Subject: Driverless carrier for our 10-tonne stands

Hello,

We run assembly halls for machine builders and look after our fleet with our own fitters. We need a battery-powered lifting robot that drives under a loaded stand, lifts it, and carries it forwards, sideways or turning on the spot. We will take 40 a year.

A loaded stand weighs up to 10,000 kg, with its centre of gravity up to 100 mm off the middle in any direction. Its legs leave 2,400 x 3,400 mm clear. Its underside is 575 mm over the floor and must rise by at least 40 mm, in under 15 s. It rests on two cross bearers 1,050 mm apart; some stands also have a lengthwise keel between them. Each bearer has two round sockets, 1,180 mm apart, 38 mm wide and 22 mm deep.

The halls are dry, with 2 per cent slopes and 5 mm floor steps. We need 0.75 m/s when loaded and, without a stand, a turn on the spot within a 4.2 m circle. A shift lasts eight hours at an average of 1.8 kW. Our docks supply 48 V, and the robot may charge between jobs.

People walk in the same aisles, so ISO 3691-4 applies. A raised load must stay up if power or the lift's supply fails. With a dead battery, we must be able to set the load down and tow the robot out.

One fitter opens it from above, so no cover may exceed 25 kg. Our workshop crane lifts 3.2 t.

The builder is a steel fabricator with a machine shop. It can't make press tools or dies for this job, and its large weldments come out true only to 3 mm.

Regards,
Head of Fleet Engineering

**Design reasoning**

**1. Turn the stand into wheel and lift loads**

I estimate the robot at 2,500 kg and its lifting deck at 580 kg.

- Wheels: 12,500 kg on eight wheels is 15.3 kN each. A load 100 mm off centre in the worst direction adds 2.3 kN, so 17.6 kN.
- Lift: 98.1 + 5.7 = 103.8 kN.
- Travel: rolling at an assumed 2 per cent, the 2 per cent slope and 0.2 m/s² take about 2.5 kN each, 7.4 kN in all.
- Height: the chassis fills 39 to 371 mm and the deck tubes 375 to 527. A 3 mm plate, 1 mm mat and 20 mm of pin make 551, which passes under 575.

**2. Steer with pairs of plain wheels**

Roller wheels also drive sideways, but each stands on one small roller. At the same load and width, a 60 mm roller has about twice the contact pressure of a 250 mm wheel (√(250/60)). Four single steered wheels would carry over 30 kN each; the chosen 250 x 117 tyre is rated 2,300 kg, or 22.6 kN.

I use four swivelling modules, each with two driven wheels 482 mm apart. Their difference in speed steers, so there is no steering motor. Turning a loaded module on the spot needs about 685 N m: 515 for tread scrub at friction 0.5, and 170 for rolling. The wheels give 1,555 N x 0.482 m = 750 N m continuously. That margin is thin, under a tenth on an assumed friction. The motors' peak, 480 N m a wheel, gives 1,850 N m; whether the drivers can hold it through a turn has to be worked out.

**3. Keep the weight off the gearbox**

A 1.5 kW servo motor gives 4.8 N m at 3,000 rpm. Through a 20:1 reducer and 20, 31 and 45 teeth (45:1 in all, 90 per cent), a wheel gets 194 N m and turns at 67 rpm. Eight wheels push 12.4 kN against the 7.4 needed.

The last gear is cut on the wheel hub, which runs on two taper roller bearings on a fixed axle. At the carrier's face the 55 mm axle sees 17.6 kN x 136 mm / 16,300 mm³ = 147 MPa before shocks; it is turned from 42CrMo4.

**4. Spring the empty and the loaded robot separately**

A coil spring of 272 N/mm carries the empty robot. Alone it would sink 24.5 kN / 272 = 90 mm under its share of payload; the module has 15 mm. Four polyurethane buffers take the payload instead, sinking an estimated 6.5 mm. A rocker of ±3° lets one wheel of a pair stand 25 mm above the other.

Four 40 mm rods guide each module. At peak drive each bears 7.7 kN x 0.26 m / 4 = 500 N m, or 80 MPa.

**5. Lift with four cylinders**

A scissor with 900 mm arms, folded to 60 mm, would need a push 15 times its load: 1,560 kN. Four upright 63 mm cylinders need 103.8 kN / 12,470 mm² = 83 bar.

- A flow divider keeps them level. At 7.5 l/min they rise 10 mm/s.
- Valves on each cylinder hold it in push and pull if the pump stops or a hose bursts.
- The controller refuses a load that asks over 105 bar of any cylinder. With linear sharing, that allows 122 mm of offset in the worst direction.
- Four 50 mm guide rods take side loads. Stopping on the motors' own brakes puts about 4.9 kN on each; its rubber-metal joint is rated 15 kN and lets the deck beam bend.

**6. Put deck beams under the bearers**

Two 152 x 152 x 5 tubes lie under the cross bearers and a third under the keel. If a keel carries everything, each cross tube sees 24.5 kN x 0.82 m = 20.1 kN m, about 150 MPa; with the load 100 mm off lengthwise, one of them sees 23.9 kN m, about 180 MPa. Even with the load centred, a 100 mm tube of the same wall would reach 350 MPa, the yield of S355.

Between the beams lie eight hatches, which carry no payload. The largest weighs about 20 kg: a 782 x 946 x 3 mm plate and two ribs.

**7. Mill the seats after welding**

The chassis is a box of S355 plate: two spines, four bulkheads and outer webs. Slewing rings, cylinders and guides must stand true, while the weldment is good only to 3 mm. Their seats therefore carry 4 to 5 mm of stock and are milled on the finished frame.

**8. Let the leads turn without end**

A slip ring over each module has four 63 A rings for two 40 A drivers. Its leads drop through slots beside the spring and hang in a bow that takes up travel and rocking. Hoses of 14 and 10 mm stay on the chassis, since the cylinders' barrels don't move.

Three 48 V, 100 Ah packs hold 14.4 kWh. That is exactly eight hours at 1.8 kW with nothing in reserve, so the robot docks between jobs and at 20 per cent.

**9. See people, stop, and get home dead**

Two 270° scanners stand at opposite corners. Each face has a stop button, and safety edges run all round. These open two contactors, take torque off the drives and close the brakes.

Without power, a hand pump lowers the deck in about 31 strokes (611 cm³ at 20 cm³). A pendant with its own battery opens the brakes. The modules are turned and locked by hand from above, with the corner hatches out, and lugs behind the end covers take the tow. The depot must keep the pendant and tools.

**Making, at 40 a year**

- Frame and deck: laser-cut plate and sawn tube, welded. Halving joints locate spines and bulkheads; the other parts are set against them.
- Covers: 2 mm DC01, laser-cut, bent and powder coated. Slotted holes take up the frame's error along each face.
- Module blocks and gear cases: milled; the bores that set the gears' centres are made in one set-up.
- Steel shafts and gears: turned, hobbed where toothed, hardened where they run, ground.
- Wheel cores, 320 a year: sand-cast ductile iron, with 2° of draft in the hollow, then turned.
- Bought: gearmotors, tyres, bearings, slewing and slip rings, cylinders, power pack, batteries, sensors and controls.

**Assembly and service**

1. Weld and mill the chassis, cut the threads for covers, liners and docking link through templates, and paint it; fit liners and lights.
2. Build each module on the bench, with its slip ring plugged into the drivers.
3. Raise the modules into place from below and bolt them from above.
4. Fit cylinders, guides, power pack and hoses, then batteries, trays and looms.
5. Fit the lower corner covers, then the scanners, the other covers and the safety edges.
6. Weld, mill and bore the deck, cut the threads for its plates and hatches through templates, and paint it; fit its pins and guide rods, lower it on, bolt it to the cylinders, then add plates, hatches and mats.

Batteries lift out through hatches. Wheels and modules come out from below. Four M30 eyes take the sling.

**Check against the brief**

The model doesn't yet have two changes that are called for below: the PL d safety scanners with their room and clear view, and a way to turn and lock each module by hand from the long side.

- 10,000 kg, 100 mm off centre: met by calculation for tyres, 17.6 of 22.6 kN, and lift, limit 122 mm. Not shown for the chassis: the stress in its plates and welds between lift shelves and module pads has to be worked out before release. Load sharing is to be tested.
- Between the legs: met, 2,143 x 3,043 mm over the safety edges.
- Under 575 mm, rise 40 mm: met, 551 lowered; 56 mm of rise, about 49 after the springs sink.
- Bearers, keel and sockets: met as drawn; mats and beams lie at those places, and the 36 mm pins enter 20 mm. They have only 1 mm of play each way in the sockets, less than the weldment's 3 mm, so their sleeves must be welded in as solid bar and bored on the finished deck.
- Under 15 s: met, 10 s for the full 100 mm.
- 0.75 m/s on 2 per cent: met by calculation, 0.87 m/s.
- 5 mm steps: to be tested; about 8 mm of upward travel remains when loaded.
- Forwards, sideways, on the spot: provided for by four endless swivels; steering under load is to be tested.
- 4.2 m turning circle without a stand: met, 3.72 m.
- Eight hours at 1.8 kW, 48 V: met only with docking. One charge down to 20 per cent lasts 6.4 h; the missing 2.9 kWh take about half an hour at 120 A. Whether the docks give that current, and the charging voltage the packs need, must be asked of you.
- ISO 3691-4: not met yet, and the rest is to be tested. The scanner's data state no safety performance level, so it can't be trusted to guard people. A safety scanner of PL d must replace it before release, low enough to see a person lying down; its room in the corners and a clear view along the faces, past the covers, have to be worked out.
- Load stays up: provided for at each cylinder; to be tested.
- Dead battery: setting the load down is provided for. Towing out from under a stand is not met yet: the modules must be turned and locked from above, and the stand may leave no room to lift the hatches. Before release, each module must be made to turn and lock by hand from the long side; the room for that has to be worked out.
- 25 kg covers: met; the heaviest hatch is about 20 kg.
- 3.2 t crane: 2,500 kg estimated. It may come nearer 2,800, still under the limit; to be weighed.
- Dry halls: met; the robot is open underneath and must stay out of the wet.
- No press tools or dies: met.
- 3 mm weldments: met at the milled seats. The covers' slots allow that error along a face but not in height, and the corner liners, docking link, deck plates and hatches have hardly any play, so at 3 mm threads cut beforehand wouldn't line up. The threads for all of these are therefore cut after welding, through templates of the covers, liners and deck plates held in place; the fit is to be tested.

design.py (build123d, millimetres) builds the pieces and their assembly, and ends with product, the parts list, where each made piece names the folder of its shop programs. Its other words: bodies: what moves as one, the first standing still; joins: how the copies of a body hold; joints: a tree, each at 0 in the pose drawn; stops: copies that meet at the end of a range; couples: gears, screws, belts and cables; rolls: how it runs on the floor; springs: their two ends; cables: drawn only; order: each copy with the way it comes from, and how far; show: about six seconds of the product at work; along: threaded on before the wire is fixed; carries: the load of its use; yearly: how many are made in a year; spec: the ratings, loads, sizes and flows of such a product; drives: what moves each axis; tools: tool points with their payload. Part 1 of 6:

FILE: design.py
import math
from collections import namedtuple

from build123d import *


# ---------------------------------------------------------------- standards
PITCH = {3: 0.5, 4: 0.7, 5: 0.8, 6: 1, 8: 1.25, 10: 1.5, 12: 1.75, 16: 2, 20: 2.5}
CLEAR = {3: 3.4, 4: 4.5, 5: 5.5, 6: 6.6, 8: 9, 10: 11, 12: 13.5, 16: 17.5, 20: 22}
CAP_HEAD = {3: 5.5, 4: 7, 5: 8.5, 6: 10, 8: 13, 10: 16, 12: 18, 16: 24}  # ISO 4762
KEY_SIZE = {3: 2.5, 4: 3, 5: 4, 6: 5, 8: 6, 10: 8, 12: 10, 16: 14}
SUNK_HEAD = {3: 6.72, 4: 8.96, 6: 13.44, 8: 17.92, 10: 22.4, 16: 33.6}  # ISO 10642
CLINCH_HOLE = 4.2  # for an M3 self-clinching nut
PLAY = 0.05  # taken off a running shaft
GRIP = 0.09  # added to the stub axle, which is shrunk in, and to the wheel's rim under its tyre
LEAD = 1  # lead-in chamfer
WELD_STOCK = 5  # milled off a seat after welding; the weldments hold 3 each way
SIDES = (-1, 1)
CENTRE = [(0, 0)]
Drilled = namedtuple("Drilled", "at out d depth tap thread sink through")


def grid(x, y):
    return [(i * x, j * y) for j in SIDES for i in SIDES]


def polar(radius, angle, centre=(0, 0)):
    return centre[0] + radius * math.cos(math.radians(angle)), centre[1] + radius * math.sin(math.radians(angle))


def ring_of(circle, count, start=0, centre=(0, 0)):
    return [polar(circle / 2, start + 360 * k / count, centre) for k in range(count)]


def spread(half, count):
    return [half * (2 * k / (count - 1) - 1) for k in range(count)]


def level(z):
    return Plane.XY.offset(z)


def plain(plane, points, d, depth, sink=0, through=True):
    """Drilled holes that enter a plane from its +z side."""
    return [Drilled(plane.from_local_coords(p), plane.z_dir, d, depth, 0, 0, sink, through) for p in points]


def sunk(plane, points, size, depth):
    return plain(plane, points, CLEAR[size], depth, SUNK_HEAD[size])


def tapped(plane, points, size, thread, through=False):
    """A blind hole is drilled three pitches past its thread."""
    depth = thread if through else thread + 3 * PITCH[size]
    return [Drilled(plane.from_local_coords(p), plane.z_dir, round(size - PITCH[size] + 0.01, 1), depth, size, thread, 0, through) for p in points]


# ---------------------------------------------------------------- body
# On a face, x runs along it, y is the height over the floor and z points out from the covers.
# At a corner, x and y point out along the two faces and z is the height.
HALF_W = 1050
HALF_L = 1500
SHEET, BEND_R = 2, 2
SEAM, SEAM_GAP = 193, 1  # from the corner
CORNER_R = 25
LOWER_Z, SLOT_Z, UPPER_Z, TOP_Z = 39, 241, 300, 359
LOWER_RETURN = 25
LINER_IN, LINER_CUT = 57, 60
LINER_Z, LINER_TOP, LINER_SCREW_Z = 222, 320, 311  # behind the covers
LINER_SCREW_IN, CORNER_LINER_SCREW = 210, 160
SILL_IN = LINER_IN - 2
CORNER_LEG = SEAM - SEAM_GAP / 2
COVER_SLOT = (12, 5.5)
SEAM_SCREW = 9  # each side of a seam
LOWER_SCREW_Z = (78, 205)
BAND_SCREW_Z, BAND_SCREW_IN, CORNER_SCREW_IN = 343.5, 232, 135
BAND_SCREWS = {HALF_W: 5, HALF_L: 7}
MID_SEAM = (HALF_L - SEAM) / 3  # a long face has three lower covers; the outer two open on to the modules
CAP_T, CAP_R, CAP_Z, CAP_LEG = 3, 2.5, 370, 118.5
CAP_FLAT = CAP_LEG - CAP_T - CAP_R
CAP_SCREW = (50, 364)
BUMPER_Z, BUMPER_H, BUMPER_OUT = 51.5, 16, 21.5
BUMPER_LEAD, CORNER_LEAD_IN = 6, 110  # the hole behind each length
LIGHT_IN, LIGHT_Z, LIGHT = 365, 272.5, (245, 35, 12)
LENS, LENS_T, LENS_WINDOW = (257, 47, 4), 3, (260, 50, 5)
LIGHT_BOARD, BOARD_T = (290, 40, 2), 1.6
LIGHT_BOARD_HOLES, LIGHT_PLUG_X, PLUG_H = [(s * 138, 0) for s in SIDES], 115, 8
ARCH_W, TALL_ARCH_Z, LOW_ARCH_Z = 39, 279.5, 251
CURTAIN = (60, 66, 3)
AERIAL, AERIAL_AT = (234, 7, 1.5), (685, 296.5)
AERIAL_LEAD, AERIAL_TAB, AERIAL_ROOM = (576, 305), (12, 12), (20, 40)  # the band's flange is cut back, beside and before it; the rear face has a second one
SCANNER_IN, SCANNER_Z, SCANNER_W, SCANNER_ACROSS = 42, 219, 50, 60
SCANNER_BASE, SCANNER_H, SCANNER_HEAD = 37, 70, (44, 40)
SCANNER_HOLES = [polar(18, a) for a in (135, 315)]
STOP_Z, STOP_PROUD, STOP_RISE, STOP_HOLE = 160, 7.5, 39, 22.3  # 22 mm hole to IEC 60947-5-1
CUP_FLANGE, CUP_BORE, CUP_WALL, CUP_GASKET, CUP_GASKET_D = 118, 84, 2.5, 0.5, 122
CUP_FACE, CUP_FLOOR = CUP_GASKET + CUP_WALL, STOP_PROUD - STOP_RISE
CUP_WINDOW = CUP_BORE + 2 * CUP_WALL + 1
CUP_SCREWS = ring_of(100, 4)
CHARGE_AT, CHARGE_WINDOW, CHARGE_BLOCK, CHARGE_T = (-744, 156), (146, 97, 22), (138, 90, 19), 20
BAR, BAR_AT, BAR_SCREWS = (97, 17, 1.5), [(0, s * 29) for s in SIDES], [(s * 39, 0) for s in SIDES]
PILOT, PILOT_AT = (43, 14, 1.5), [(s * 34.5, 0) for s in SIDES]
CONTACT_T, CONTACT_SEAT = 10, 9
BAR_BOSS, BAR_BOSS_H = 15, 12  # reaches through the block, so that the lug is clamped on brass
CHARGE_SCREWS, CHARGE_SCREW_SEAT = grid(56, 17), 4.5
CHARGE_BRACKET, CHARGE_BRACKET_T, CHARGE_OPENING = (160, 124), 4, (96, 84, 4)
DOCK_X, DOCK, DOCK_SLOT = -97, (12, 31, 19), (41, 13)  # from the charging block
DOCK_SCREWS = [(0, s * 23) for s in SIDES]
PANEL_H, PANEL_PROUD = 145, 8
PANEL_AT, PANEL_W, PANEL_CUT, PANEL_SCREWS = (-260, 147.5), 220, (192, 137, 3), grid(103, 55)
KEY_AT, RESET_AT, START_AT, BUTTON_D = (150, 148), (150, 140), (210, 182), 19  # places along the faces
RELEASE_AT = (-200, 160)  # socket for the brake release pendant, on the right face
ISOLATOR_AT, ISOLATOR_WINDOW = (-342, 160), (110, 110, 12)  # its handle lies behind a window of the right cover
INLET_AT, INLET_WINDOW = (352, 112), (56, 84, 8)  # the socket for a charger's lead lies behind another

# ---------------------------------------------------------------- chassis
TOP_T = 12
TOP_FACE = TOP_Z + TOP_T
WEB_T, WEB_Z, WEB_END = 8, 45, 120
WEB_OUT = LINER_IN + SHEET
WEB_IN = WEB_OUT + WEB_T
INNER_W, INNER_L = HALF_W - WEB_IN, HALF_L - WEB_IN
RIB_T, RIB_PLAY = 10, 0.2
RIB_MID = (WEB_Z + TOP_Z) / 2
SPINE_X, BULKHEAD_Y = 260, (395, 655)
CENTRE_WINDOW, SIDE_WINDOW, SPINE_WINDOW = (440, 210, 30), (200, 180, 30), (520, 190, 40)
SIDE_WINDOW_X, SERVICE_WINDOW, SERVICE_Z = 440, (400, 120, 30), 135
HOSE_HOLE, HOSE_Z, LOOM_HOLE, LOOM_IN, LIGHT_WAY = (190, 150, 40), 165, 56, 105, (945, 325)
TOP_FROM, TOP_OPENING, TOP_OPENING_Y, STRIP_W = 640, (430, 700, 40), 1020, 90
HOSE_WINDOW, HOSE_WINDOW_Y = (130, 120, 30), 540  # for a spanner on the cylinders' ports
LIGHT_HOLE, LOOM_SLOT, LOOM_SLOT_Z = 28, (44, 220, 20), RIB_MID + 25
LOOM_HOLES = [(x, KEY_AT[1]) for x in (PANEL_AT[0], (KEY_AT[0] + START_AT[0]) / 2)]
PUMP_WINDOW, PUMP_WINDOW_Z, SCANNER_WAY, FLOOR_HOLE = (70, 120, 20), 160, 16, 50
TRIM_T, TRIM_LIP = 2, 6
FLOOR_T = 6
FLOOR_HALF = BULKHEAD_Y[1] + RIB_T / 2  # it is also the drip tray under the cylinders; toe jacks go under its corners for a change of wheels
RAIL, RAIL_END = (30, 6), 125
BRACKET_T, BRACKET_LEG, BRACKET_TIP, BRACKET_TAB = 5, 24, 19, 28
BRACKET_MID, BRACKET_HALF = sum(LOWER_SCREW_Z) / 2, (LOWER_SCREW_Z[1] - LOWER_SCREW_Z[0]) / 2
REST_STRIP = (1794, 100, 3)
STAY_T, STAY_H, STAY_GAP, STAY_NOTCH = 6, 28, 0.5, (14, 14, 4)  # stays on the webs back the covers behind the safety edges
STAYS = {HALF_W: (100, 360, 620), HALF_L: [k * MID_SEAM / 3 for k in (1, 5, 7)]}
BUMPER_LEAD_IN = 32
EYE_AT, EYE_THREAD, EYE_PITCH, EYE_SHANK, EYE_HOLE = (400, 720), 30, 3.5, 45, 31  # each ring stands in the plane of a sling to the middle
EYE_COLLAR, EYE_RING, EYE_H, EYE_WASHER, EYE_NUT = (65, 22), (108, 60), 109, (56, 31, 4), (46, 24)  # DIN 580, ISO 7089, DIN 934
TOW_LUG, TOW_LUG_T, TOW_HOLE, TOW_Z = (52, 100), 12, 22, 120  # in line with the spines, behind the end covers

# ---------------------------------------------------------------- deck
TUBE, TUBE_WALL, TUBE_R, DECK_Z = 152, 5, 12, 375
LIFT_Y = 525  # of the two lift beams
DECK_TOP = DECK_Z + TUBE
CROSS_HALF, SIDE_TUBE_X = HALF_W - TUBE, HALF_W - TUBE / 2
NOSE_CUT, NOSE_T, NOSE_R, NOSE_SHORT, NOSE_VENT = 70, 4, 4, 4, (60, 6)
SIDE_TUBE_HALF = HALF_L - NOSE_CUT + 1
SKIRT_HOLE = 25
PLATE_T, PLATE_IN = 3, 7
# Loads stand on three mats, which lie over the lift beams and the centre beam; the lower plates between them are hatches.
MAT, MAT_T, MIDDLE_MAT = (1748, 100, 20), 1, (100, 900, 20)
STRINGER, STRINGER_WALL, STRINGER_R = 100, 4, 8
END_STRINGER_L, MIDDLE_STRINGER_L = HALF_L - LIFT_Y - 1.5 * TUBE, 2 * LIFT_Y - TUBE
END_BAY_Y, OUTER_BAY_X = LIFT_Y + (TUBE + END_STRINGER_L) / 2, (SPINE_X + STRINGER / 2 + CROSS_HALF) / 2
PLATE_GAP, PLATE_EDGE = 2, HALF_W - PLATE_IN
MIDDLE_HALF = LIFT_Y - MAT[1] / 2 - PLATE_GAP
HATCH_HALF = END_BAY_Y - LIFT_Y - MAT[1] / 2 - PLATE_GAP
HAND_SLOT, HATCH_RIB, HATCH_RIB_Y, RIB_L = (120, 35, 15), (100, 35), 170, {"outer": 570, "inner": 400}  # a rib under each slot is its finger well
DECK_SCREW_Y, STRINGER_SCREW, STRIP_SCREW_X, BORDER_SCREWS = {"middle": 400, "end": 330}, 20, 300, spread(800, 4)
PIN_X, PIN_D, PIN_H, PIN_SHANK = 590, 36, 20, 24.9
PIN_WASHER = (40, CLEAR[10], 6)  # under the beam
PIN_SLEEVE, PIN_SLEEVE_WALL, PIN_BORE = 38, 7, 25  # welded flush through both walls of the beam
PIN_BASE = PLATE_T + MAT_T
PIN_TIP = [(PIN_D / 2, PIN_BASE), (15, PIN_BASE + 6), (10.5, PIN_BASE + 11), (4.5, PIN_BASE + 15.5), (0.5, PIN_BASE + PIN_H)]

# ---------------------------------------------------------------- lift
# Shelves, pads and sockets are milled on the finished weldments, so that all four cylinders and guides stand true.
STROKE, LIFT_X = 100, 820
GUIDE_AT = (-140, 0)  # from the cylinder
SHELF_T, SHELF_Z, SHELF_FROM, SHELF_SEAT = 25, 279, -230, WELD_STOCK
SHELF_FACE = SHELF_Z + SHELF_T - SHELF_SEAT
SHELF_W = BULKHEAD_Y[1] - BULKHEAD_Y[0] - RIB_T
SHELF_CLAMPS = [(x, s * 100) for x in (-205, 135) for s in SIDES]
CYLINDER_BORE, CYLINDER_ROD, BARREL_D, CYLINDER_FLANGE, CYLINDER_FLANGE_T = 63, 45, 78, 124, 26
CYLINDER_SCREWS, CYLINDER_SEAT = grid(48, 48), (130, 130, 12)
PISTON_Z, PISTON_H, BARREL_Z, VALVE_Z, VALVE_D, SADDLE_D = 140, 40, 122, 78, 70, 70
LIFT_PAD, LIFT_PAD_T, SADDLE_SEAT, SADDLE_ACCESS = (140, 140, 10), 25, WELD_STOCK, 32
LIFT_PAD_Z = DECK_Z - LIFT_PAD_T
# Each guide rod hangs in a rubber-metal joint, which takes side loads but lets the beam bend and the deck lean.
GUIDE_SOCKET, JOINT, JOINT_RUBBER, JOINT_PROUD, JOINT_ROOM = (90, 140, 45), (30, 60, 35), (38, 55), 2.5, 52
JOINT_Z, JOINT_SLEEVE_L, JOINT_BORE = DECK_Z - GUIDE_SOCKET[2], JOINT[2] + 2 * JOINT_PROUD, JOINT[1] - 0.04  # P7
GUIDE_D, GUIDE_Z, GUIDE_BUSH = 50, 68, (50, 55, 40)
GUIDE_SHOULDER = JOINT_Z - JOINT_PROUD - GUIDE_Z
GUIDE_L = GUIDE_SHOULDER + JOINT_SLEEVE_L - 1
HOUSING_D, HOUSING_L, HOUSING_FLANGE, HOUSING_FLANGE_T = 76, 130, 120, 16
HOUSING_SCREWS = ring_of(98, 4, 45)
PORT_Z, PORT_THREAD, PORT_PITCH, PORT_DEPTH = 100, 16.66, 1.337, 12  # G3/8 to ISO 1179; a cylinder's two ports lie on opposite sides
PORT_FACE, ELBOW, ELBOW_OUT, ELBOW_REACH = 32, 22, 20, 55

# ---------------------------------------------------------------- drive module
MODULE_X, WHEEL_X, TREAD_W = 624, 241, 117
MODULE_Y, WHEEL_D, CORE_D, TYRE_BAND_D = 1020, 250, 210, 220
TYRE_LEAD = 14  # a narrower land on the rim starts the tyre straight
# The tyre's band is sold 0.1 to 0.3 under its bore, so that it grips the rim by 0.2 to 0.4; it is drawn at its nominal size
AXLE_Z = WHEEL_D / 2
TRAVEL, ROCK = 15, 3  # each way
# carrier and rocker
CARRIER_HALF, CARRIER = 105, 90
ROCKER_D, ROCKER_BUSH, SHIM = 40, (40, 44, 40), (62, 40.5, 2)
AXLE_D, AXLE_SEAT, AXLE_COLLAR = 55, 65, 68
CASE_SCREWS = grid(33, 33)
KEEPER, KEEPER_T, KEEPER_DEPTH, PIN_END = (64, 24, 3), 6, 6, 13
KEEPER_Z = ROCKER_D / 2 - KEEPER_DEPTH + KEEPER[1] / 2  # over the pin's axis
KEEPER_SCREWS = [(s * 18, 0) for s in SIDES]
# guide seat and springs
SEAT, SEAT_Z, SEAT_TOP, SEAT_CLAMPS = (180, 224), 92, 200, grid(81, 103)
TUNNEL = CARRIER + 2 * SHIM[2] + 0.3
BRIDGE_Z = AXLE_Z + CARRIER / 2 + 4.8  # the carrier meets it at the end of its rocking
RODS, ROD_D, ROD_BUSH = grid(58, 80), 40, (40, 44, 40)
ROD_Z = SEAT_Z - TRAVEL
END_PLATE, END_PLATE_T = (166, 50, 10), 8
SPRING_D, SPRING_WIRE, SPRING_COILS, SPRING_Z, SPRING_FITTED, SPRING_FREE = 122, 18, 3.5, 194, 136, 155
BUFFER = (63, 41, 50)  # just touches when empty; four carry a module's share of the payload at 6.5 of the travel
MODULE_PLATE_D, MODULE_PLATE_T, MODULE_PLATE_Z, SPRING_HOLE, RING_SEAT = 276, 40, 260, 130, 2
# The rods bear all drive and brake forces in bending, 500 N m each at the peak. An M16 at 300 N m draws each collar on to its spot face, which stays shut to 1100 N m.
ROD_COLLAR, ROD_FILLET, ROD_SPOT, ROD_SPIGOT, ROD_SCREW_SEAT = BUFFER[0], 2, (64, 1), (30, 6), (26, 17)
ROD_SLIDE, ROD_SHOULDER = SEAT_TOP + BUFFER[2] - ROD_Z, MODULE_PLATE_Z + ROD_SPOT[1] - ROD_Z
ROD_L = ROD_SHOULDER + ROD_SPIGOT[1]
MODULE_PLATE_TOP = MODULE_PLATE_Z + MODULE_PLATE_T
MODULE_PLATE_CLAMPS = ring_of(256, 4, 0)
# slewing ring
RING_BORE, RING_SPLIT, RING_SPIGOT, RING_H, RING_STEP, RING_MODULE, RING_TEETH = 171, 234, 298, 35, 5, 4, 78
RING_Z = MODULE_PLATE_TOP - RING_SEAT
INNER_BOLTS, OUTER_BOLTS = ring_of(195, 6, 30), ring_of(275, 8, 22.5)
PAD_D, PAD_BORE, PAD_T, PAD_WINDOW = 380, 240, 25, 310
PAD_SEAT = RING_Z + RING_STEP + RING_H - (TOP_Z - PAD_T)
PAD_CLAMPS = ring_of(344, 4)
# Two ribs run past each pad from spine to web. Each is waisted over the encoder's sweep, and a stiffener on the top plate bridges the waist.
PAD_RIB_Y, PAD_RIB = 205, [(140, 22), (175, 70), (275, 70), (INNER_W - MODULE_X, 30)]  # from the module's axis, depth
PAD_STIFFENER = [(145, 80), (265, 10)]  # from the module's axis, height
STEER_PIN, STEER_HOLES, LOCK_HOLES = 12, ring_of(195, 6), ring_of(275, 4)  # in cap and pad, for the recovery kit's pin spanner and staples
SPRING_CAP_Z = RING_Z + RING_H
SPRING_CAP_D, SPRING_CAP_FLANGE, SPRING_CAP_BOSS, SPRING_CAP_H, SPRING_CAP_RECESS = 220, 25, 174, 40, 12
ADJUSTER_THREAD, ADJUSTER_PITCH, ADJUSTER_BORE, ADJUSTER_FLANGE, ADJUSTER_H = 60, 2, 40, 10, 66
BUMP_D, BUMP_BORE, BUMP_Z = 82, 64, TRAVEL - SPRING_FITTED  # the adjuster's nose guides the spring and ends its travel
SPRING_CAP_TOP = SPRING_CAP_Z + SPRING_CAP_H
# The swivel turns without end: a slip ring stands on spacers over the adjuster, and a rubber mount holds its torque arm.
# It is fitted and plugged in on the bench, and passes the pad's bore with its module. Three leads for each driver drop from its flange through slots beside the spring.
SLIP_SCREWS, SLIP_SPACER, SLIP_FLANGE, SLIP_FLANGE_T, SLIP_D, SLIP_H = ring_of(132, 4, 45), (17, 30), 170, 16, 100, 90
SLIP_ARM, SLIP_ARM_W, SLIP_ARM_T, SLIP_ARM_SCREWS, SLIP_MOUNT_H = (230, 0), 44, 10, [(100, s * 12) for s in SIDES], 40
SLIP_Z, SLIP_STATOR_Z = SPRING_CAP_TOP + SLIP_SPACER[1], TOP_FACE + SLIP_MOUNT_H + SLIP_ARM_T
SLIP_OUTLET_X, SLIP_OUTLETS = -62, {"minus": (6, 20), "plus": (18, 20), "bus": (12, 40)}  # each side of the middle, over the stator's foot
LEAD_D, LEAD_Y, LEAD_X = 7, 75.5, {"bus": 9, "minus": 0, "plus": -9}
LEAD_SLOT, LEAD_SLOTS, GROMMET_H, GROMMET_LIP = (34, 16), [(0, s * LEAD_Y) for s in SIDES], 14, 3
ENCODER_TEETH, ENCODER_ANGLE, ENCODER_D, ENCODER_H, EAR_R, EAR_T = 18, 120, 58, 55, 42, 6
ENCODER_PILOT, ENCODER_SPIGOT, ENCODER_SHAFT, ENCODER_SHAFT_END = 36, 10, 10, 30  # the 58 mm clamping flange
ENCODER_AT = polar(RING_MODULE * (RING_TEETH + ENCODER_TEETH) / 2, ENCODER_ANGLE)
ENCODER_SCREWS = ring_of(48, 3)
ENCODER_GEAR_TOP, ENCODER_GEAR_W, ENCODER_GEAR_HUB, ENCODER_GEAR_H = 330, 14, 26, 25  # its hub is toward the encoder
JUNCTION_AT = (-330, 0)
# drive train: z is along the axle from the module's middle, x points to the motor
GEAR_MODULE, HUB_TEETH, IDLER_TEETH, PINION_TEETH, BACKLASH, REDUCER_RATIO = 3, 45, 31, 20, 0.2, 20
GEAR_Z, GEAR_W = 120, 30
IDLER_AT = (GEAR_MODULE * (HUB_TEETH + IDLER_TEETH) / 2, 0)
MOTOR_AT = (IDLER_AT[0] + GEAR_MODULE * (IDLER_TEETH + PINION_TEETH) / 2, 0)
CASE_R, CASE_WALL, CASE_FLOOR, CASE_H, LID_T = 86, 13, 12, 48, 16
LID_Z = CARRIER_HALF + CASE_H
LID_R = CASE_R - CASE_WALL / 2
LID_SCREWS = [p for s in SIDES for p in (polar(LID_R, s * 125), (MOTOR_AT[0] / 2, s * LID_R), polar(LID_R, s * 55, MOTOR_AT))]
LID_DOWEL, DOWEL = [polar(LID_R, 180)], (6, 20)
DOWEL_SLOT, DOWEL_SLOT_DEPTH = (7.5, DOWEL[0] + PLAY), 11  # points at the idler's pin
SEAL, SEAL_SHOULDER = (120, 140, 13), 130
# Case and hub hold 0.6 kg of NLGI 1 EP grease; cover, axle collar, reducer flange and wheel web are bedded in anaerobic flange sealant.
NIPPLE_AT, VENT_AT = (160, -30), (MOTOR_AT[0], 55)
IDLER_PIN, IDLER_WASHER, NEEDLE = (35, 55), (52, 35.5, 2.5), (35, 42, 20)
IDLER_PIN_SEAT, PINION_POCKET = 10, (40, 12)
IDLER_PIN_BORE, IDLER_BORE = IDLER_PIN[0] - 0.04, NEEDLE[1] - 0.03  # P7 and N6
PINION_W, PINION_WASHER = 31, (34, 11, 3)
SPLINES, PINION_BORE, SPLINE_D, SPLINE_W, SPLINE_R = 6, 26, 32, 6, 0.5  # ISO 14, centred on the small diameter
PINION_Z = GEAR_Z - (PINION_W - GEAR_W) / 2
REDUCER_D, REDUCER_L, REDUCER_PILOT, REDUCER_SCREWS, REDUCER_SCREW_SEAT = 120, 125, 90, ring_of(108, 4, 45), (14, 7)
MOTOR_W, MOTOR_L, MOTOR_PILOT, MOTOR_FLANGE, MOTOR_SCREWS = 110, 200, 95, 12, ring_of(130, 4, 45)
MOTOR_Z = CARRIER_HALF - REDUCER_L
MOTOR_OUTLET, MOTOR_SOCKET, MOTOR_PLUG_Y, MOTOR_PLUG_L = (5, -60), (-22, -180), MOTOR_W / 2 + 14, 20  # across, along
MOTOR_LEADS = {"U": -12, "V": 0, "W": 12}
STATOR_END, BRAKE_END = -120, -165
Taper = namedtuple("Taper", "bore od width cone cup radius race angle")
INNER_TAPER = Taper(55, 100, 22.75, 21, 18, 1.5, 82.3, 15)  # 30211
OUTER_TAPER = Taper(40, 80, 19.75, 18, 16, 1.5, 64.7, 14)  # 30208
INNER_SEAT, OUTER_SEAT = (bearing.od - 0.045 for bearing in (INNER_TAPER, OUTER_TAPER))  # P7, as the cups turn
INNER_CONE_Z, OUTER_CUP_Z, HUB_END = 121, 236, 272
INNER_CUP_Z, NUT_Z = INNER_CONE_Z + INNER_TAPER.width, OUTER_CUP_Z + OUTER_TAPER.width
AXLE_THREAD, AXLE_PITCH, AXLE_END, AXLE_WAIST = 35, 1.5, 269, 46
HUB_D, HUB_BORE, SEAL_LAND_END, SEAL_RAMP = 118, 70, 172, 4
HUB_PILOT = HUB_D - 2 * PLAY
HUB_RELIEF = (89, 8)  # abutment of the 30211: clears its cage, and leaves the cup an edge for a puller
WHEEL_SCREWS, WHEEL_WEB, WHEEL_PILOT, RIM_BORE = ring_of(99, 6), 14, 5, 182
DRIVER_PLATE_T, DRIVER_AT, RESISTOR_AT = 6, (120, 190), (137, 55)
DRIVER_PLATE = [(98, 2), (170, 2), (170, 272), (70, 272), (70, 118), (98, 118)]
DRIVER_PLATE_SCREWS = [(CARRIER_HALF + CASE_FLOOR / 2, y) for y in (30, 175)]

# ---------------------------------------------------------------- electrics and hydraulics
FOOT, FOOT_T, SOCKET, SOCKET_PITCH = 14, 3, (16, 12, 8), 20
POST, LUG_Z = (14, 20), 12  # a main terminal, and a lug on it
# Signals go by M12 plugs, IEC 61076-2-101. Each power core has a keyed single-pole plug of the same size, with a 6 mm contact for 10 mm2: 80 A lasting, 150 A for 10 s.
ROUND_SOCKET, PLUG_D, PLUG_L, PLUG_GRIP, PLUG_BARB = 12, 14.5, 40, 6, 0.4
GLAND_D = {"safety": 16, "bus": 16, "minus": 22, "plus": 22}
BATTERY, BATTERY_FOOT, BATTERY_SCREWS = (200, 600, 300), 4, grid(70, 316)
BATTERY_AT = {"left": (-790, 0), "front": (0, -1010), "right": (790, 0)}  # each lifts straight out through a hatch
BATTERY_POSTS, BATTERY_BUS, BATTERY_CAP, BATTERY_HANDLES = [(0, s * 230) for s in SIDES], (0, 100), (40, 36), [(0, s * 160) for s in SIDES]
TRAY, TRAY_T, TRAY_LIP, TRAY_X, TRAY_MOUNTS = (400, 700), 4, 24, 475, grid(175, 330)
TRAY_LID, TRAY_LID_SCREWS = (400, 810, 6), grid(135, BULKHEAD_Y[0])  # keeps swarf and dropped screws off the terminals
TRAY_LID_X = SPINE_X + (TRAY_LID[0] - RIB_T) / 2
MOUNT = (30, 20)
TRAY_Z = WEB_Z + MOUNT[1]
UNIT = {  # length, width, height
    "Servo driver": (100, 130, 40), "Power resistor": (30, 70, 15), "Junction box": (70, 130, 45),
    "Navigation computer": (160, 220, 70), "Motion controller": (110, 200, 50), "Safety controller": (115, 250, 100),
    "Network switch": (60, 190, 100), "Radio": (90, 70, 35), "Distributor": (110, 80, 45), "Inertial sensor": (50, 50, 30), "Code camera": (70, 70, 60), "Sounder": (70, 70, 50),
    "Main fuse": (110, 80, 45), "Contactor": (66, 66, 75), "Precharge relay": (40, 70, 40), "Converter": (120, 160, 60),
    "Control fuse": (30, 70, 30), "Charge fuse": (36, 90, 35), "Fuse block": (80, 200, 45),
    "Flow divider": (180, 90, 90), "Hose manifold": (300, 30, 80), "Hand pump": (60, 120, 100)}
PORTS = {  # the sockets on each unit, in their order
    "Motion controller": ("module 3", "module 4", "front lift", "inertial", "dock", "front pack", "left pack", "right pack", "rear lift", "module 1", "module 2",
                          "safety", "network", "outputs", "supply"),
    "Safety controller": ("front scanner", "front stop", "left stop", "right stop", "buttons", "spool", "contactor 1", "contactor 2", "contactor 3", "precharge",
                          "supply", "network", "motion", "modules", "rear stop", "rear scanner"),
    "Distributor": ("module 3", "module 2", "module 4", "module 1", "safety", "supply", "release"),
    "Network switch": ("front scanner", "camera", "radio", "panel", "supply", "safety", "computer", "motion", "rear scanner"),
    "Navigation computer": ("network", "supply"), "Radio": ("network", "supply", "front aerial", "rear aerial"), "Code camera": ("network", "supply"), "Sounder": ("supply",),
    "Converter": ("key", "plus", "minus", "out", "modules"), "Contactor": ("coil",), "Precharge relay": ("coil",), "Inertial sensor": ("bus",)}
POSTS = {  # the main terminals on each power part
    "Main fuse": {"left": (-35, 20), "front": (0, 20), "right": (35, 20), "out": (0, -22)},  # the three packs share its input bar
    "Fuse block": {"in": (20, 72), **{use: (-20, y) for use, y in zip(("module 4", "module 3", "module 1", "module 2", "pump"), spread(72, 5))}},  # plus only
    **{name: {"in": (0, -y), "out": (0, y)} for name, y in (("Contactor", 18), ("Precharge relay", 20), ("Control fuse", 20), ("Charge fuse", 25))}}
CONTROL_UNITS = {"Navigation computer": [(-105, 175)], "Motion controller": [(120, 90)], "Safety controller": [(-110, -110)],
                 "Network switch": [(15, 70)], "Radio": [(80, -285)], "Distributor": [(95, 275)]}
POWER_UNITS = {"Main fuse": [(25, -265)], "Contactor": [(145, -170), (145, -50), (-15, 40), (-10, -120)], "Precharge relay": [(145, 65)],
               "Power resistor": [(95, 65)], "Converter": [(85, 230)], "Fuse block": [(-130, -120)], "Control fuse": [(45, 65)], "Charge fuse": [(65, -125)]}
ISOLATOR, ISOLATOR_BOSS, ISOLATOR_SCREWS, ISOLATOR_POSTS, ISOLATOR_POST_L = (80, 55), 56, grid(32, 32), [(0, s * 18) for s in SIDES], 13
INLET, INLET_OUT, INLET_FLANGE, INLET_POLES, INLET_SCREWS = (28, 56, 3), (-16, 48), (36, 88, 4), [(0, s * 13) for s in SIDES], [(0, s * 37) for s in SIDES]
OUTPUT_BOARD, OUTPUT_BOARD_AT, STANDOFF = (180, 80, 3), (80, -150), 10
OUTPUT_BOARD_HOLES = [(x, s * 35) for s in SIDES for x in spread(85, 3)]
OUTPUT_PLUGS = {"supply": (-82, 12), "computer": (-66, 33), "motion": (-46, 33), "safety": (-26, 33), "network": (14, 33), "radio": (32, 33), "camera": (50, 33), "panel": (68, 33),
                "inputs": (83, 0), "raise": (-60, -33), "lower": (-35, -33), "sounder": (14, -33), "charge": (32, -33), "front lights": (50, -33), "rear lights": (68, -33)}
BUSBAR, BUSBAR_T, BUSBAR_AT, INSULATOR = (330, 30), 10, (-130, 170), (30, 35)  # the minus pole
RETURNS = ("module 3", "module 4", "front pack", "charger", "pump", "module 1", "left pack", "module 2", "converter", "right pack", "inlet")
BUSBAR_FEET, BUSBAR_STUDS = [(s * 150, 0) for s in SIDES], [(x, 0) for x in spread(125, len(RETURNS))]
FLOOR_UNITS = {"Code camera": [(0, -270)], "Sounder": [(0, -LIFT_Y)], "Inertial sensor": [(0, -130)], "Flow divider": [(0, 170)], "Hose manifold": [(0, -20)]}
HAND_PUMP_AT = (180, 1270)  # its lever goes in through the web, with the rear cover off
PACK_AT, PACK_BASE, PACK_MOUNTS, PACK_AXIS = (0, 1010), (240, 280, 10), grid(105, 120), 105
PACK_BLOCK, PACK_TANK_D = (130, 90), 180
PACK_TOP, PACK_POSTS = PACK_AXIS + 65, [(s * 20, -225) for s in SIDES]
VALVE, VALVE_PLUGS, VALVE_PLUG_Z = (70, 46, 50), {"raise": -65, "lower": 65, "spool": 108}, PACK_TOP + 70  # size 03 to ISO 4401


def feet(name, centre=(0, 0)):
    return [(centre[0], centre[1] + s * (UNIT[name][1] + FOOT) / 2) for s in SIDES]


def all_feet(units):
    return [p for name, places in units.items() for place in places for p in feet(name, place)]


def around(centres, points):
    return [(cx + x, cy + y) for cx, cy in centres for x, y in points]


def lights(half):
    return [(s * (half - LIGHT_IN), LIGHT_Z) for s in SIDES]


def liner_screws(half):
    return [(x, LINER_SCREW_Z) for x in spread(half - LINER_SCREW_IN, 3 if half == HALF_W else 5)]


def band_screws(half):
    return [(x, BAND_SCREW_Z) for x in spread(half - BAND_SCREW_IN, BAND_SCREWS[half])]


def brackets(half):
    return [half - SEAM] + ([MID_SEAM] if half == HALF_L else [])


def lower_screws(seam):
    return [(s * (seam - SEAM_SCREW), z) for s in SIDES for z in LOWER_SCREW_Z]


LOWER_CORNER_SCREWS = [(SEAM - SEAM_SCREW, z) for z in LOWER_SCREW_Z]
UPPER_CORNER_SCREWS = [(x, BAND_SCREW_Z) for x in (SEAM - SEAM_SCREW, CORNER_SCREW_IN)]


def legs(inset=0):
    """The two faces at a corner, each with the sign that runs away from it."""
    return [(Plane((0, -inset, 0), (-1, 0, 0), (0, 1, 0)), 1), (Plane((-inset, 0, 0), (0, 1, 0), (1, 0, 0)), -1)]


def notch_faces():
    """The top plate's edges behind its two corner caps."""
    return [plane for s in SIDES for plane in (Plane((s * (HALF_W - CAP_LEG), HALF_L - CAP_SCREW[0], CAP_SCREW[1] - TOP_Z), z_dir=(s, 0, 0)),
                                               Plane((s * (HALF_W - CAP_SCREW[0]), HALF_L - CAP_LEG, CAP_SCREW[1] - TOP_Z), z_dir=(0, 1, 0)))]


def underside(z):
    """Looks down; its points keep their x and change the sign of y."""
    return Plane((0, 0, z), (1, 0, 0), (0, 0, -1))


# ---------------------------------------------------------------- drilled and tapped holes
def web_holes(half):
    corners = [(s * (half - CORNER_LINER_SCREW), LINER_SCREW_Z) for s in SIDES]
    return tapped(level(WEB_T), liner_screws(half) + corners, 5, WEB_T, True) + tapped(level(WEB_T), around(lights(half), LIGHT_BOARD_HOLES), 3, WEB_T, True)


def rail_holes(half):
    points = band_screws(half) + [(s * (half - x), z) for x, z in UPPER_CORNER_SCREWS for s in SIDES]
    return tapped(level(RAIL[1] / 2), [(x, z - TOP_Z + RAIL[0] / 2) for x, z in points], 5, RAIL[1], True)


def deck_screws(xs, bay):
    return [(x, s * DECK_SCREW_Y[bay]) for x in xs for s in SIDES]


def plate_holes(points):
    return plain(level(PLATE_T), points, 4.8, PLATE_T, SUNK_HEAD[4])


def stringer_holes(bay):
    vent = plain(underside(-STRINGER / 2), CENTRE, 8, STRINGER_WALL)
    return vent + tapped(level(STRINGER / 2), grid(DECK_SCREW_Y[bay], STRINGER_SCREW), 4, STRINGER_WALL, True)


def tube_holes(xs):
    return tapped(level(TUBE / 2), [(s * x, 0) for x in xs for s in SIDES], 4, TUBE_WALL, True)


OUTER_SCREW_X, INNER_SCREW_X = (SPINE_X + STRINGER_SCREW, SIDE_TUBE_X), [s * (SPINE_X - STRINGER_SCREW) for s in SIDES]
ROD_SCREW_Z = MODULE_PLATE_T - RING_SEAT - ROD_SCREW_SEAT[1]
CARRIER_ENDS = [Plane((s * CARRIER_HALF, 0, 0), (0, s, 0), (s, 0, 0)) for s in SIDES]
KEEPER_FACE = Plane((0, SEAT[1] / 2, KEEPER_Z), (-1, 0, 0), (0, 1, 0))
CASE_TOP = Plane((0, CASE_R, -CARRIER_HALF), (0, 0, 1), (0, 1, 0))
SET_SCREW_FACE = Plane((ENCODER_GEAR_HUB / 2, 0, (ENCODER_GEAR_W + ENCODER_GEAR_H) / 2), z_dir=(1, 0, 0))
JUNCTIONS = [(s * (MODULE_X + JUNCTION_AT[0]), MODULE_Y) for s in SIDES]
HOLES = {
    "end web": web_holes(HALF_W) + plain(level(WEB_T), [AERIAL_LEAD], 8, WEB_T),
    "side web": web_holes(HALF_L) + plain(level(WEB_T), around([ISOLATOR_AT], ISOLATOR_SCREWS), CLEAR[5], WEB_T)
    + tapped(level(WEB_T), around([INLET_AT], INLET_SCREWS), 5, WEB_T, True),
    "end rail": rail_holes(HALF_W), "side rail": rail_holes(HALF_L),
    "top plate": tapped(level(TOP_T), all_feet({"Junction box": JUNCTIONS}), 4, TOP_T, True) + [h for f in notch_faces() for h in tapped(f, CENTRE, 4, 11)]
    + tapped(level(TOP_T), [(s * (MODULE_X + SLIP_ARM[0]), MODULE_Y) for s in SIDES], 6, TOP_T, True),
    "bulkhead": tapped(Plane((0, TOP_Z, RIB_T / 2), (1, 0, 0), (0, 1, 0)), [(s * (TRAY_LID_X + x), 0) for x, _ in TRAY_LID_SCREWS[:2] for s in SIDES], 4, 10),
    "middle floor": tapped(level(FLOOR_T), around([BATTERY_AT["left"], BATTERY_AT["right"]], BATTERY_SCREWS), 6, FLOOR_T, True)
    + tapped(level(FLOOR_T), around([(s * TRAY_X, 0) for s in SIDES], TRAY_MOUNTS), 6, FLOOR_T, True) + tapped(level(FLOOR_T), all_feet(FLOOR_UNITS), 4, FLOOR_T, True),
    "front floor": tapped(level(FLOOR_T), around([BATTERY_AT["front"]], BATTERY_SCREWS), 6, FLOOR_T, True),
    "rear floor": tapped(level(FLOOR_T), around([PACK_AT], PACK_MOUNTS), 6, FLOOR_T, True) + tapped(level(FLOOR_T), feet("Hand pump", HAND_PUMP_AT), 4, FLOOR_T, True),
    "cover bracket": tapped(level(-SHEET), grid(SEAM_SCREW, BRACKET_HALF), 5, BRACKET_T, True),
    "charge bracket": tapped(level(-CHARGE_T), CHARGE_SCREWS, 4, CHARGE_BRACKET_T, True)
    + tapped(level(-CHARGE_T), around([(DOCK_X, 0)], DOCK_SCREWS), 3, CHARGE_BRACKET_T, True),
    "corner shelf": plain(level(WEB_T), around([(-SCANNER_IN, -SCANNER_IN)], SCANNER_HOLES), CLEAR[4], WEB_T),
    "pad clamps": plain(level(PAD_T), PAD_CLAMPS, CLEAR[6], PAD_T),
    "module pad": plain(underside(PAD_SEAT), OUTER_BOLTS, CLEAR[12], PAD_T - PAD_SEAT) + plain(underside(PAD_SEAT), LOCK_HOLES, STEER_PIN, PAD_T - PAD_SEAT),
    "shelf clamps": plain(level(SHELF_T), SHELF_CLAMPS, CLEAR[6], SHELF_T),
    "lift shelf": tapped(level(SHELF_T - SHELF_SEAT), CYLINDER_SCREWS, 12, SHELF_T - SHELF_SEAT, True)
    + tapped(level(SHELF_T - SHELF_SEAT), around([GUIDE_AT], HOUSING_SCREWS), 10, SHELF_T - SHELF_SEAT, True),
    "side tube": tube_holes([DECK_SCREW_Y["middle"], LIFT_Y, *[END_BAY_Y + s * DECK_SCREW_Y["end"] for s in SIDES]]),
    "end tube": plain(Plane.XZ.offset(TUBE / 2), CENTRE, SKIRT_HOLE, TUBE_WALL) + tube_holes(BORDER_SCREWS[2:]),
    "lift beam": [h for face in (level(TUBE / 2), underside(-TUBE / 2)) for x, d in ((PIN_X, PIN_SLEEVE + RIB_PLAY), (LIFT_X, SADDLE_ACCESS))
                  for h in plain(face, [(s * x, 0) for s in SIDES], d, TUBE_WALL)]
    + plain(underside(-TUBE / 2), [(s * (LIFT_X + GUIDE_AT[0]), 0) for s in SIDES], SADDLE_ACCESS, TUBE_WALL) + tube_holes([STRIP_SCREW_X]),
    "centre beam": plain(underside(-TUBE / 2), CENTRE, 8, TUBE_WALL),  # vent
    "end stringer": stringer_holes("end"), "middle stringer": stringer_holes("middle"),
    "pin sleeve": plain(Plane.YZ.offset(TUBE / 2), CENTRE, PIN_BORE, TUBE),
    "lift pad": plain(underside(SADDLE_SEAT), CENTRE, CLEAR[16], LIFT_PAD_T - SADDLE_SEAT),
    "middle deck plate": plate_holes(deck_screws(INNER_SCREW_X, "middle")), "end hatch": plate_holes(deck_screws(INNER_SCREW_X, "end")),
    "side hatch": plate_holes(deck_screws(OUTER_SCREW_X, "middle")), "corner hatch": plate_holes(deck_screws(OUTER_SCREW_X, "end")),
    "load strip": plate_holes([(s * x, 0) for x in (STRIP_SCREW_X, SIDE_TUBE_X) for s in SIDES]),
    "end deck plate": plate_holes([(x, HALF_L - TUBE / 2) for x in BORDER_SCREWS]),
    "locating pin": tapped(underside(1 - TUBE), CENTRE, 10, 25),
    "guide rod": tapped(level(GUIDE_L), CENTRE, 10, 25), "module rod": tapped(underside(0), CENTRE, 10, 25) + tapped(level(ROD_L), CENTRE, 16, 30),
    "guide housing": plain(level(HOUSING_FLANGE_T), HOUSING_SCREWS, CLEAR[10], HOUSING_FLANGE_T),
    "carrier": [h for end in CARRIER_ENDS for h in tapped(end, CASE_SCREWS, 10, 21)],
    "guide seat": tapped(KEEPER_FACE, KEEPER_SCREWS, 8, 22),
    "seat clamps": [h for face in (level(SEAT_TOP - AXLE_Z), underside(SEAT_Z - AXLE_Z)) for h in plain(face, SEAT_CLAMPS, CLEAR[6], (SEAT_TOP - SEAT_Z) / 2)],
    "end plate": sunk(level(END_PLATE_T), [(x, 0) for x, _ in RODS[:2]], 10, END_PLATE_T),
    "module plate clamps": plain(level(MODULE_PLATE_T), MODULE_PLATE_CLAMPS, CLEAR[6], MODULE_PLATE_T),
    "module plate": tapped(level(MODULE_PLATE_T - RING_SEAT), INNER_BOLTS, 12, 24)
    + plain(level(ROD_SCREW_Z), RODS, CLEAR[16], ROD_SCREW_Z - ROD_SPOT[1] - ROD_SPIGOT[1] - 1)
    + sunk(level(MODULE_PLATE_T), around([ENCODER_AT], ENCODER_SCREWS), 4, EAR_T),
    "spring cap": plain(level(SPRING_CAP_FLANGE), INNER_BOLTS, CLEAR[12], SPRING_CAP_FLANGE) + tapped(level(SPRING_CAP_H), SLIP_SCREWS, 10, 18)
    + plain(level(SPRING_CAP_FLANGE), STEER_HOLES, STEER_PIN, SPRING_CAP_FLANGE),
    "torque arm": tapped(level(SLIP_ARM_T), SLIP_ARM_SCREWS, 6, SLIP_ARM_T, True) + plain(level(SLIP_ARM_T), [SLIP_ARM], CLEAR[6], SLIP_ARM_T),
    "spring adjuster": plain(level(ADJUSTER_H), ring_of(49, 2), 5, 8, through=False),  # for a pin spanner
    "encoder pinion": tapped(SET_SCREW_FACE, CENTRE, 4, (ENCODER_GEAR_HUB - ENCODER_SHAFT) / 2 + 1, True),
    "gear case": sunk(level(CASE_FLOOR), CASE_SCREWS, 10, CASE_FLOOR)
    + plain(level(CASE_FLOOR - REDUCER_SCREW_SEAT[1]), around([MOTOR_AT], REDUCER_SCREWS), CLEAR[8], CASE_FLOOR - REDUCER_SCREW_SEAT[1])
    + tapped(level(CASE_H), LID_SCREWS, 6, 16),
    "gear case top": tapped(CASE_TOP, DRIVER_PLATE_SCREWS, 6, 16),
    "gear cover": plain(underside(0), LID_SCREWS, CLEAR[6], LID_T) + tapped(level(LID_T), [NIPPLE_AT, VENT_AT], 6, LID_T, True),
    "wheel hub": tapped(level(HUB_END), WHEEL_SCREWS, 10, 19),
    "wheel core": plain(level(HUB_END + WHEEL_WEB - WHEEL_X), WHEEL_SCREWS, CLEAR[10], WHEEL_WEB),
    "driver plate": sunk(level(DRIVER_PLATE_T), DRIVER_PLATE_SCREWS, 6, DRIVER_PLATE_T)
    + tapped(level(DRIVER_PLATE_T), feet("Servo driver", DRIVER_AT) + feet("Power resistor", RESISTOR_AT), 4, DRIVER_PLATE_T, True),
    "lower cover": plain(level(0), around([(0, STOP_Z)], CUP_SCREWS), CLINCH_HOLE, SHEET),
    "corner cap": [h for plane, s in legs(CAP_LEG - CAP_T) for h in plain(plane, [(s * CAP_SCREW[0], CAP_SCREW[1])], CLEAR[4], CAP_T)],
    "stop cup": sunk(level(CUP_FACE), CUP_SCREWS, 3, CUP_WALL),
    "charge block": plain(level(-CHARGE_SCREW_SEAT), CHARGE_SCREWS, CLEAR[4], CHARGE_T - CHARGE_SCREW_SEAT)
    + plain(level(-CONTACT_SEAT), around(BAR_AT, BAR_SCREWS) + PILOT_AT, CLEAR[4], CHARGE_T - CONTACT_SEAT)
    + plain(level(-CONTACT_SEAT), BAR_AT, BAR_BOSS + 0.5, CHARGE_T - CONTACT_SEAT),
    "contact bar": tapped(underside(0), BAR_SCREWS, 4, CONTACT_T, True) + tapped(underside(-BAR_BOSS_H), CENTRE, 8, 14.5),
    "pilot pad": tapped(underside(0), CENTRE, 4, 6.1),
    "control tray": tapped(level(TRAY_T), all_feet(CONTROL_UNITS), 4, TRAY_T, True) + tapped(level(TRAY_T), around([OUTPUT_BOARD_AT], OUTPUT_BOARD_HOLES), 3, TRAY_T, True),

    "power tray": tapped(level(TRAY_T), all_feet(POWER_UNITS), 4, TRAY_T, True) + plain(level(TRAY_T), around([BUSBAR_AT], [(y, x) for x, y in BUSBAR_FEET]), CLEAR[6], TRAY_T),
    "busbar": tapped(level(BUSBAR_T / 2), BUSBAR_STUDS, 8, BUSBAR_T, True) + plain(level(BUSBAR_T / 2), BUSBAR_FEET, CLEAR[6], BUSBAR_T),
}


# ---------------------------------------------------------------- turned profiles, (radius, z)
def steps(*rows):
    """A shaft's outline from rows of (diameter, z from, z to, chamfer at the start, chamfer at the end)."""
    points = []
    for d, z0, z1, start, end in rows:
        r = d / 2
        points += ([(r - start, z0), (r, z0 + abs(start))] if start else [(r, z0)]) + ([(r, z1 - abs(end)), (r - end, z1)] if end else [(r, z1)])
    return points


def tip_d(module, teeth):
    return module * (teeth + 2)


RELIEF = 4  # width of a thread's run-out groove
OUTSIDE = {
    "stub axle": steps((AXLE_D + GRIP, CARRIER_HALF - AXLE_SEAT, CARRIER_HALF, 2, 0), (AXLE_COLLAR - PLAY, CARRIER_HALF, INNER_CONE_Z, 0.5, 0.5),
                       (INNER_TAPER.bore, INNER_CONE_Z, 150, 0, 0), (AXLE_WAIST, 200, 230, 0, 0), (OUTER_TAPER.bore, 235, NUT_Z - 2, 0, LEAD),
                       (AXLE_THREAD, NUT_Z - 2, AXLE_END, 0, 1.5)),
    "wheel hub": steps((tip_d(GEAR_MODULE, HUB_TEETH), GEAR_Z, GEAR_Z + GEAR_W, 0, 0), (SEAL[0], GEAR_Z + GEAR_W, SEAL_LAND_END, -1.5, 0), (HUB_PILOT, SEAL_LAND_END + SEAL_RAMP, HUB_END, 0, LEAD)),
    "idler gear": steps((tip_d(GEAR_MODULE, IDLER_TEETH), 0, GEAR_W, 0, 0)),
    "pinion": steps((tip_d(GEAR_MODULE, PINION_TEETH), 0, PINION_W, 0, 0)),
    "encoder pinion": steps((tip_d(RING_MODULE, ENCODER_TEETH), 0, ENCODER_GEAR_W, 0, 0), (ENCODER_GEAR_HUB, ENCODER_GEAR_W, ENCODER_GEAR_H, 0, LEAD)),
    "module rod": steps((ROD_D - PLAY, 0, ROD_SLIDE, LEAD, 0), (ROD_COLLAR, ROD_SLIDE, ROD_SHOULDER, 0.5, 0.5), (ROD_SPIGOT[0] - PLAY, ROD_SHOULDER, ROD_L, 0, LEAD)),
    "guide rod": steps((GUIDE_D - PLAY, 0, GUIDE_SHOULDER, 2, LEAD), (JOINT[0] - PLAY, GUIDE_SHOULDER, GUIDE_L, 0, LEAD)),
    "idler pin": steps((IDLER_PIN[0], 0, IDLER_PIN[1], LEAD, LEAD)),
    "rocker pin": steps((ROCKER_D - PLAY, 0, SEAT[1] + PIN_END, 2, LEAD)),
    "guide housing": steps((HOUSING_D - PLAY, -HOUSING_L, 0, LEAD, 0), (HOUSING_FLANGE, 0, HOUSING_FLANGE_T, 0.5, LEAD)),
    "spring cap": steps((RING_BORE - 2 * PLAY, -3, 0, LEAD, 0), (SPRING_CAP_D, 0, SPRING_CAP_FLANGE, 0.5, LEAD), (SPRING_CAP_BOSS, SPRING_CAP_FLANGE, SPRING_CAP_H, 0, LEAD)),
    "spring adjuster": steps((BUMP_D, BUMP_Z, 0, LEAD, 0), (SPRING_D, 0, ADJUSTER_FLANGE, 0.5, LEAD), (ADJUSTER_THREAD, ADJUSTER_FLANGE, ADJUSTER_H, 0, 1.5)),
    "stop cup": steps((CUP_BORE + 2 * CUP_WALL, CUP_FLOOR - CUP_WALL, CUP_GASKET, LEAD, 0), (CUP_FLANGE, CUP_GASKET, CUP_FACE, 0, 0.5)),
    "locating pin": steps((PIN_SHANK, 1 - TUBE, 0, 2, 0)) + [(PIN_D / 2, 0)] + PIN_TIP,
    "wheel core": steps((CORE_D + GRIP, -TREAD_W / 2, TREAD_W / 2 - TYRE_LEAD - 2, 0, 0), (CORE_D - LEAD, TREAD_W / 2 - TYRE_LEAD, TREAD_W / 2, 0, LEAD)),
}
INSIDE = {
    "wheel hub": steps((INNER_SEAT, GEAR_Z, INNER_CUP_Z, -LEAD, 0), (HUB_RELIEF[0], INNER_CUP_Z, INNER_CUP_Z + HUB_RELIEF[1], 0, 0),
                       (HUB_BORE, INNER_CUP_Z + HUB_RELIEF[1], OUTER_CUP_Z, 0, 0), (OUTER_SEAT, OUTER_CUP_Z, HUB_END, 0, -LEAD)),
    "idler gear": steps((IDLER_BORE, 0, GEAR_W, -LEAD, -LEAD)),
    "pinion": steps((PINION_BORE, 0, PINION_W, -0.5, -0.5)),
    "encoder pinion": steps((ENCODER_SHAFT, 0, ENCODER_GEAR_H, 0, 0)),
    "guide housing": steps((GUIDE_BUSH[1], -HOUSING_L, HOUSING_FLANGE_T, -LEAD, -LEAD)),
    "spring cap": steps((SPRING_HOLE, -3, SPRING_CAP_RECESS, -LEAD, 0), (ADJUSTER_THREAD, SPRING_CAP_RECESS, SPRING_CAP_H, 0, 0)),
    "spring adjuster": steps((BUMP_BORE, BUMP_Z, BUMP_Z + 30, -LEAD, 0), (ADJUSTER_BORE, BUMP_Z + 60, ADJUSTER_H, 0, -LEAD)),
    "stop cup": steps((STOP_HOLE, CUP_FLOOR - CUP_WALL, CUP_FLOOR, 0, 0), (CUP_BORE, CUP_FLOOR, CUP_FACE, 0, -0.5)),
}
RELIEFS = {"spring adjuster": (ADJUSTER_THREAD - 3, ADJUSTER_FLANGE), "stub axle": (AXLE_THREAD - 2.3, NUT_Z - 2)}  # root diameter, z at the shoulder
WEB_BACK, WEB_FRONT, CORE_DRAFT, CORE_FILLET = HUB_END - WHEEL_X - WHEEL_PILOT, HUB_END + WHEEL_WEB - WHEEL_X, 2, 6


# ---------------------------------------------------------------- features
def disc(d, z0, z1, at=CENTRE, mode=Mode.ADD):
    with Locations(*[(x, y, (z0 + z1) / 2) for x, y in at]):
        Cylinder(d / 2, z1 - z0, mode=mode)


def bore(d, z0, z1, at=CENTRE):
    disc(d, z0, z1, at, Mode.SUBTRACT)


def block(length, width, z0, z1, at=CENTRE, mode=Mode.ADD):
    with Locations(*[(x, y, (z0 + z1) / 2) for x, y in at]):
        Box(length, width, z1 - z0, mode=mode)


def lead_in(d, z, at=CENTRE, way=1, size=LEAD / 2):
    """The chamfer at the mouth of a bore that opens toward +z (way 1) or -z (way -1)."""
    with Locations(*[(x, y, z - way * size / 2) for x, y in at]):
        Cone(*(d / 2, d / 2 + size)[::way], size, mode=Mode.SUBTRACT)


def window(size, at=CENTRE, mode=Mode.SUBTRACT):
    with Locations(*at):
        RectangleRounded(*size, mode=mode)


def round_window(d, at=CENTRE):
    with Locations(*at):
        Circle(d / 2, mode=Mode.SUBTRACT)
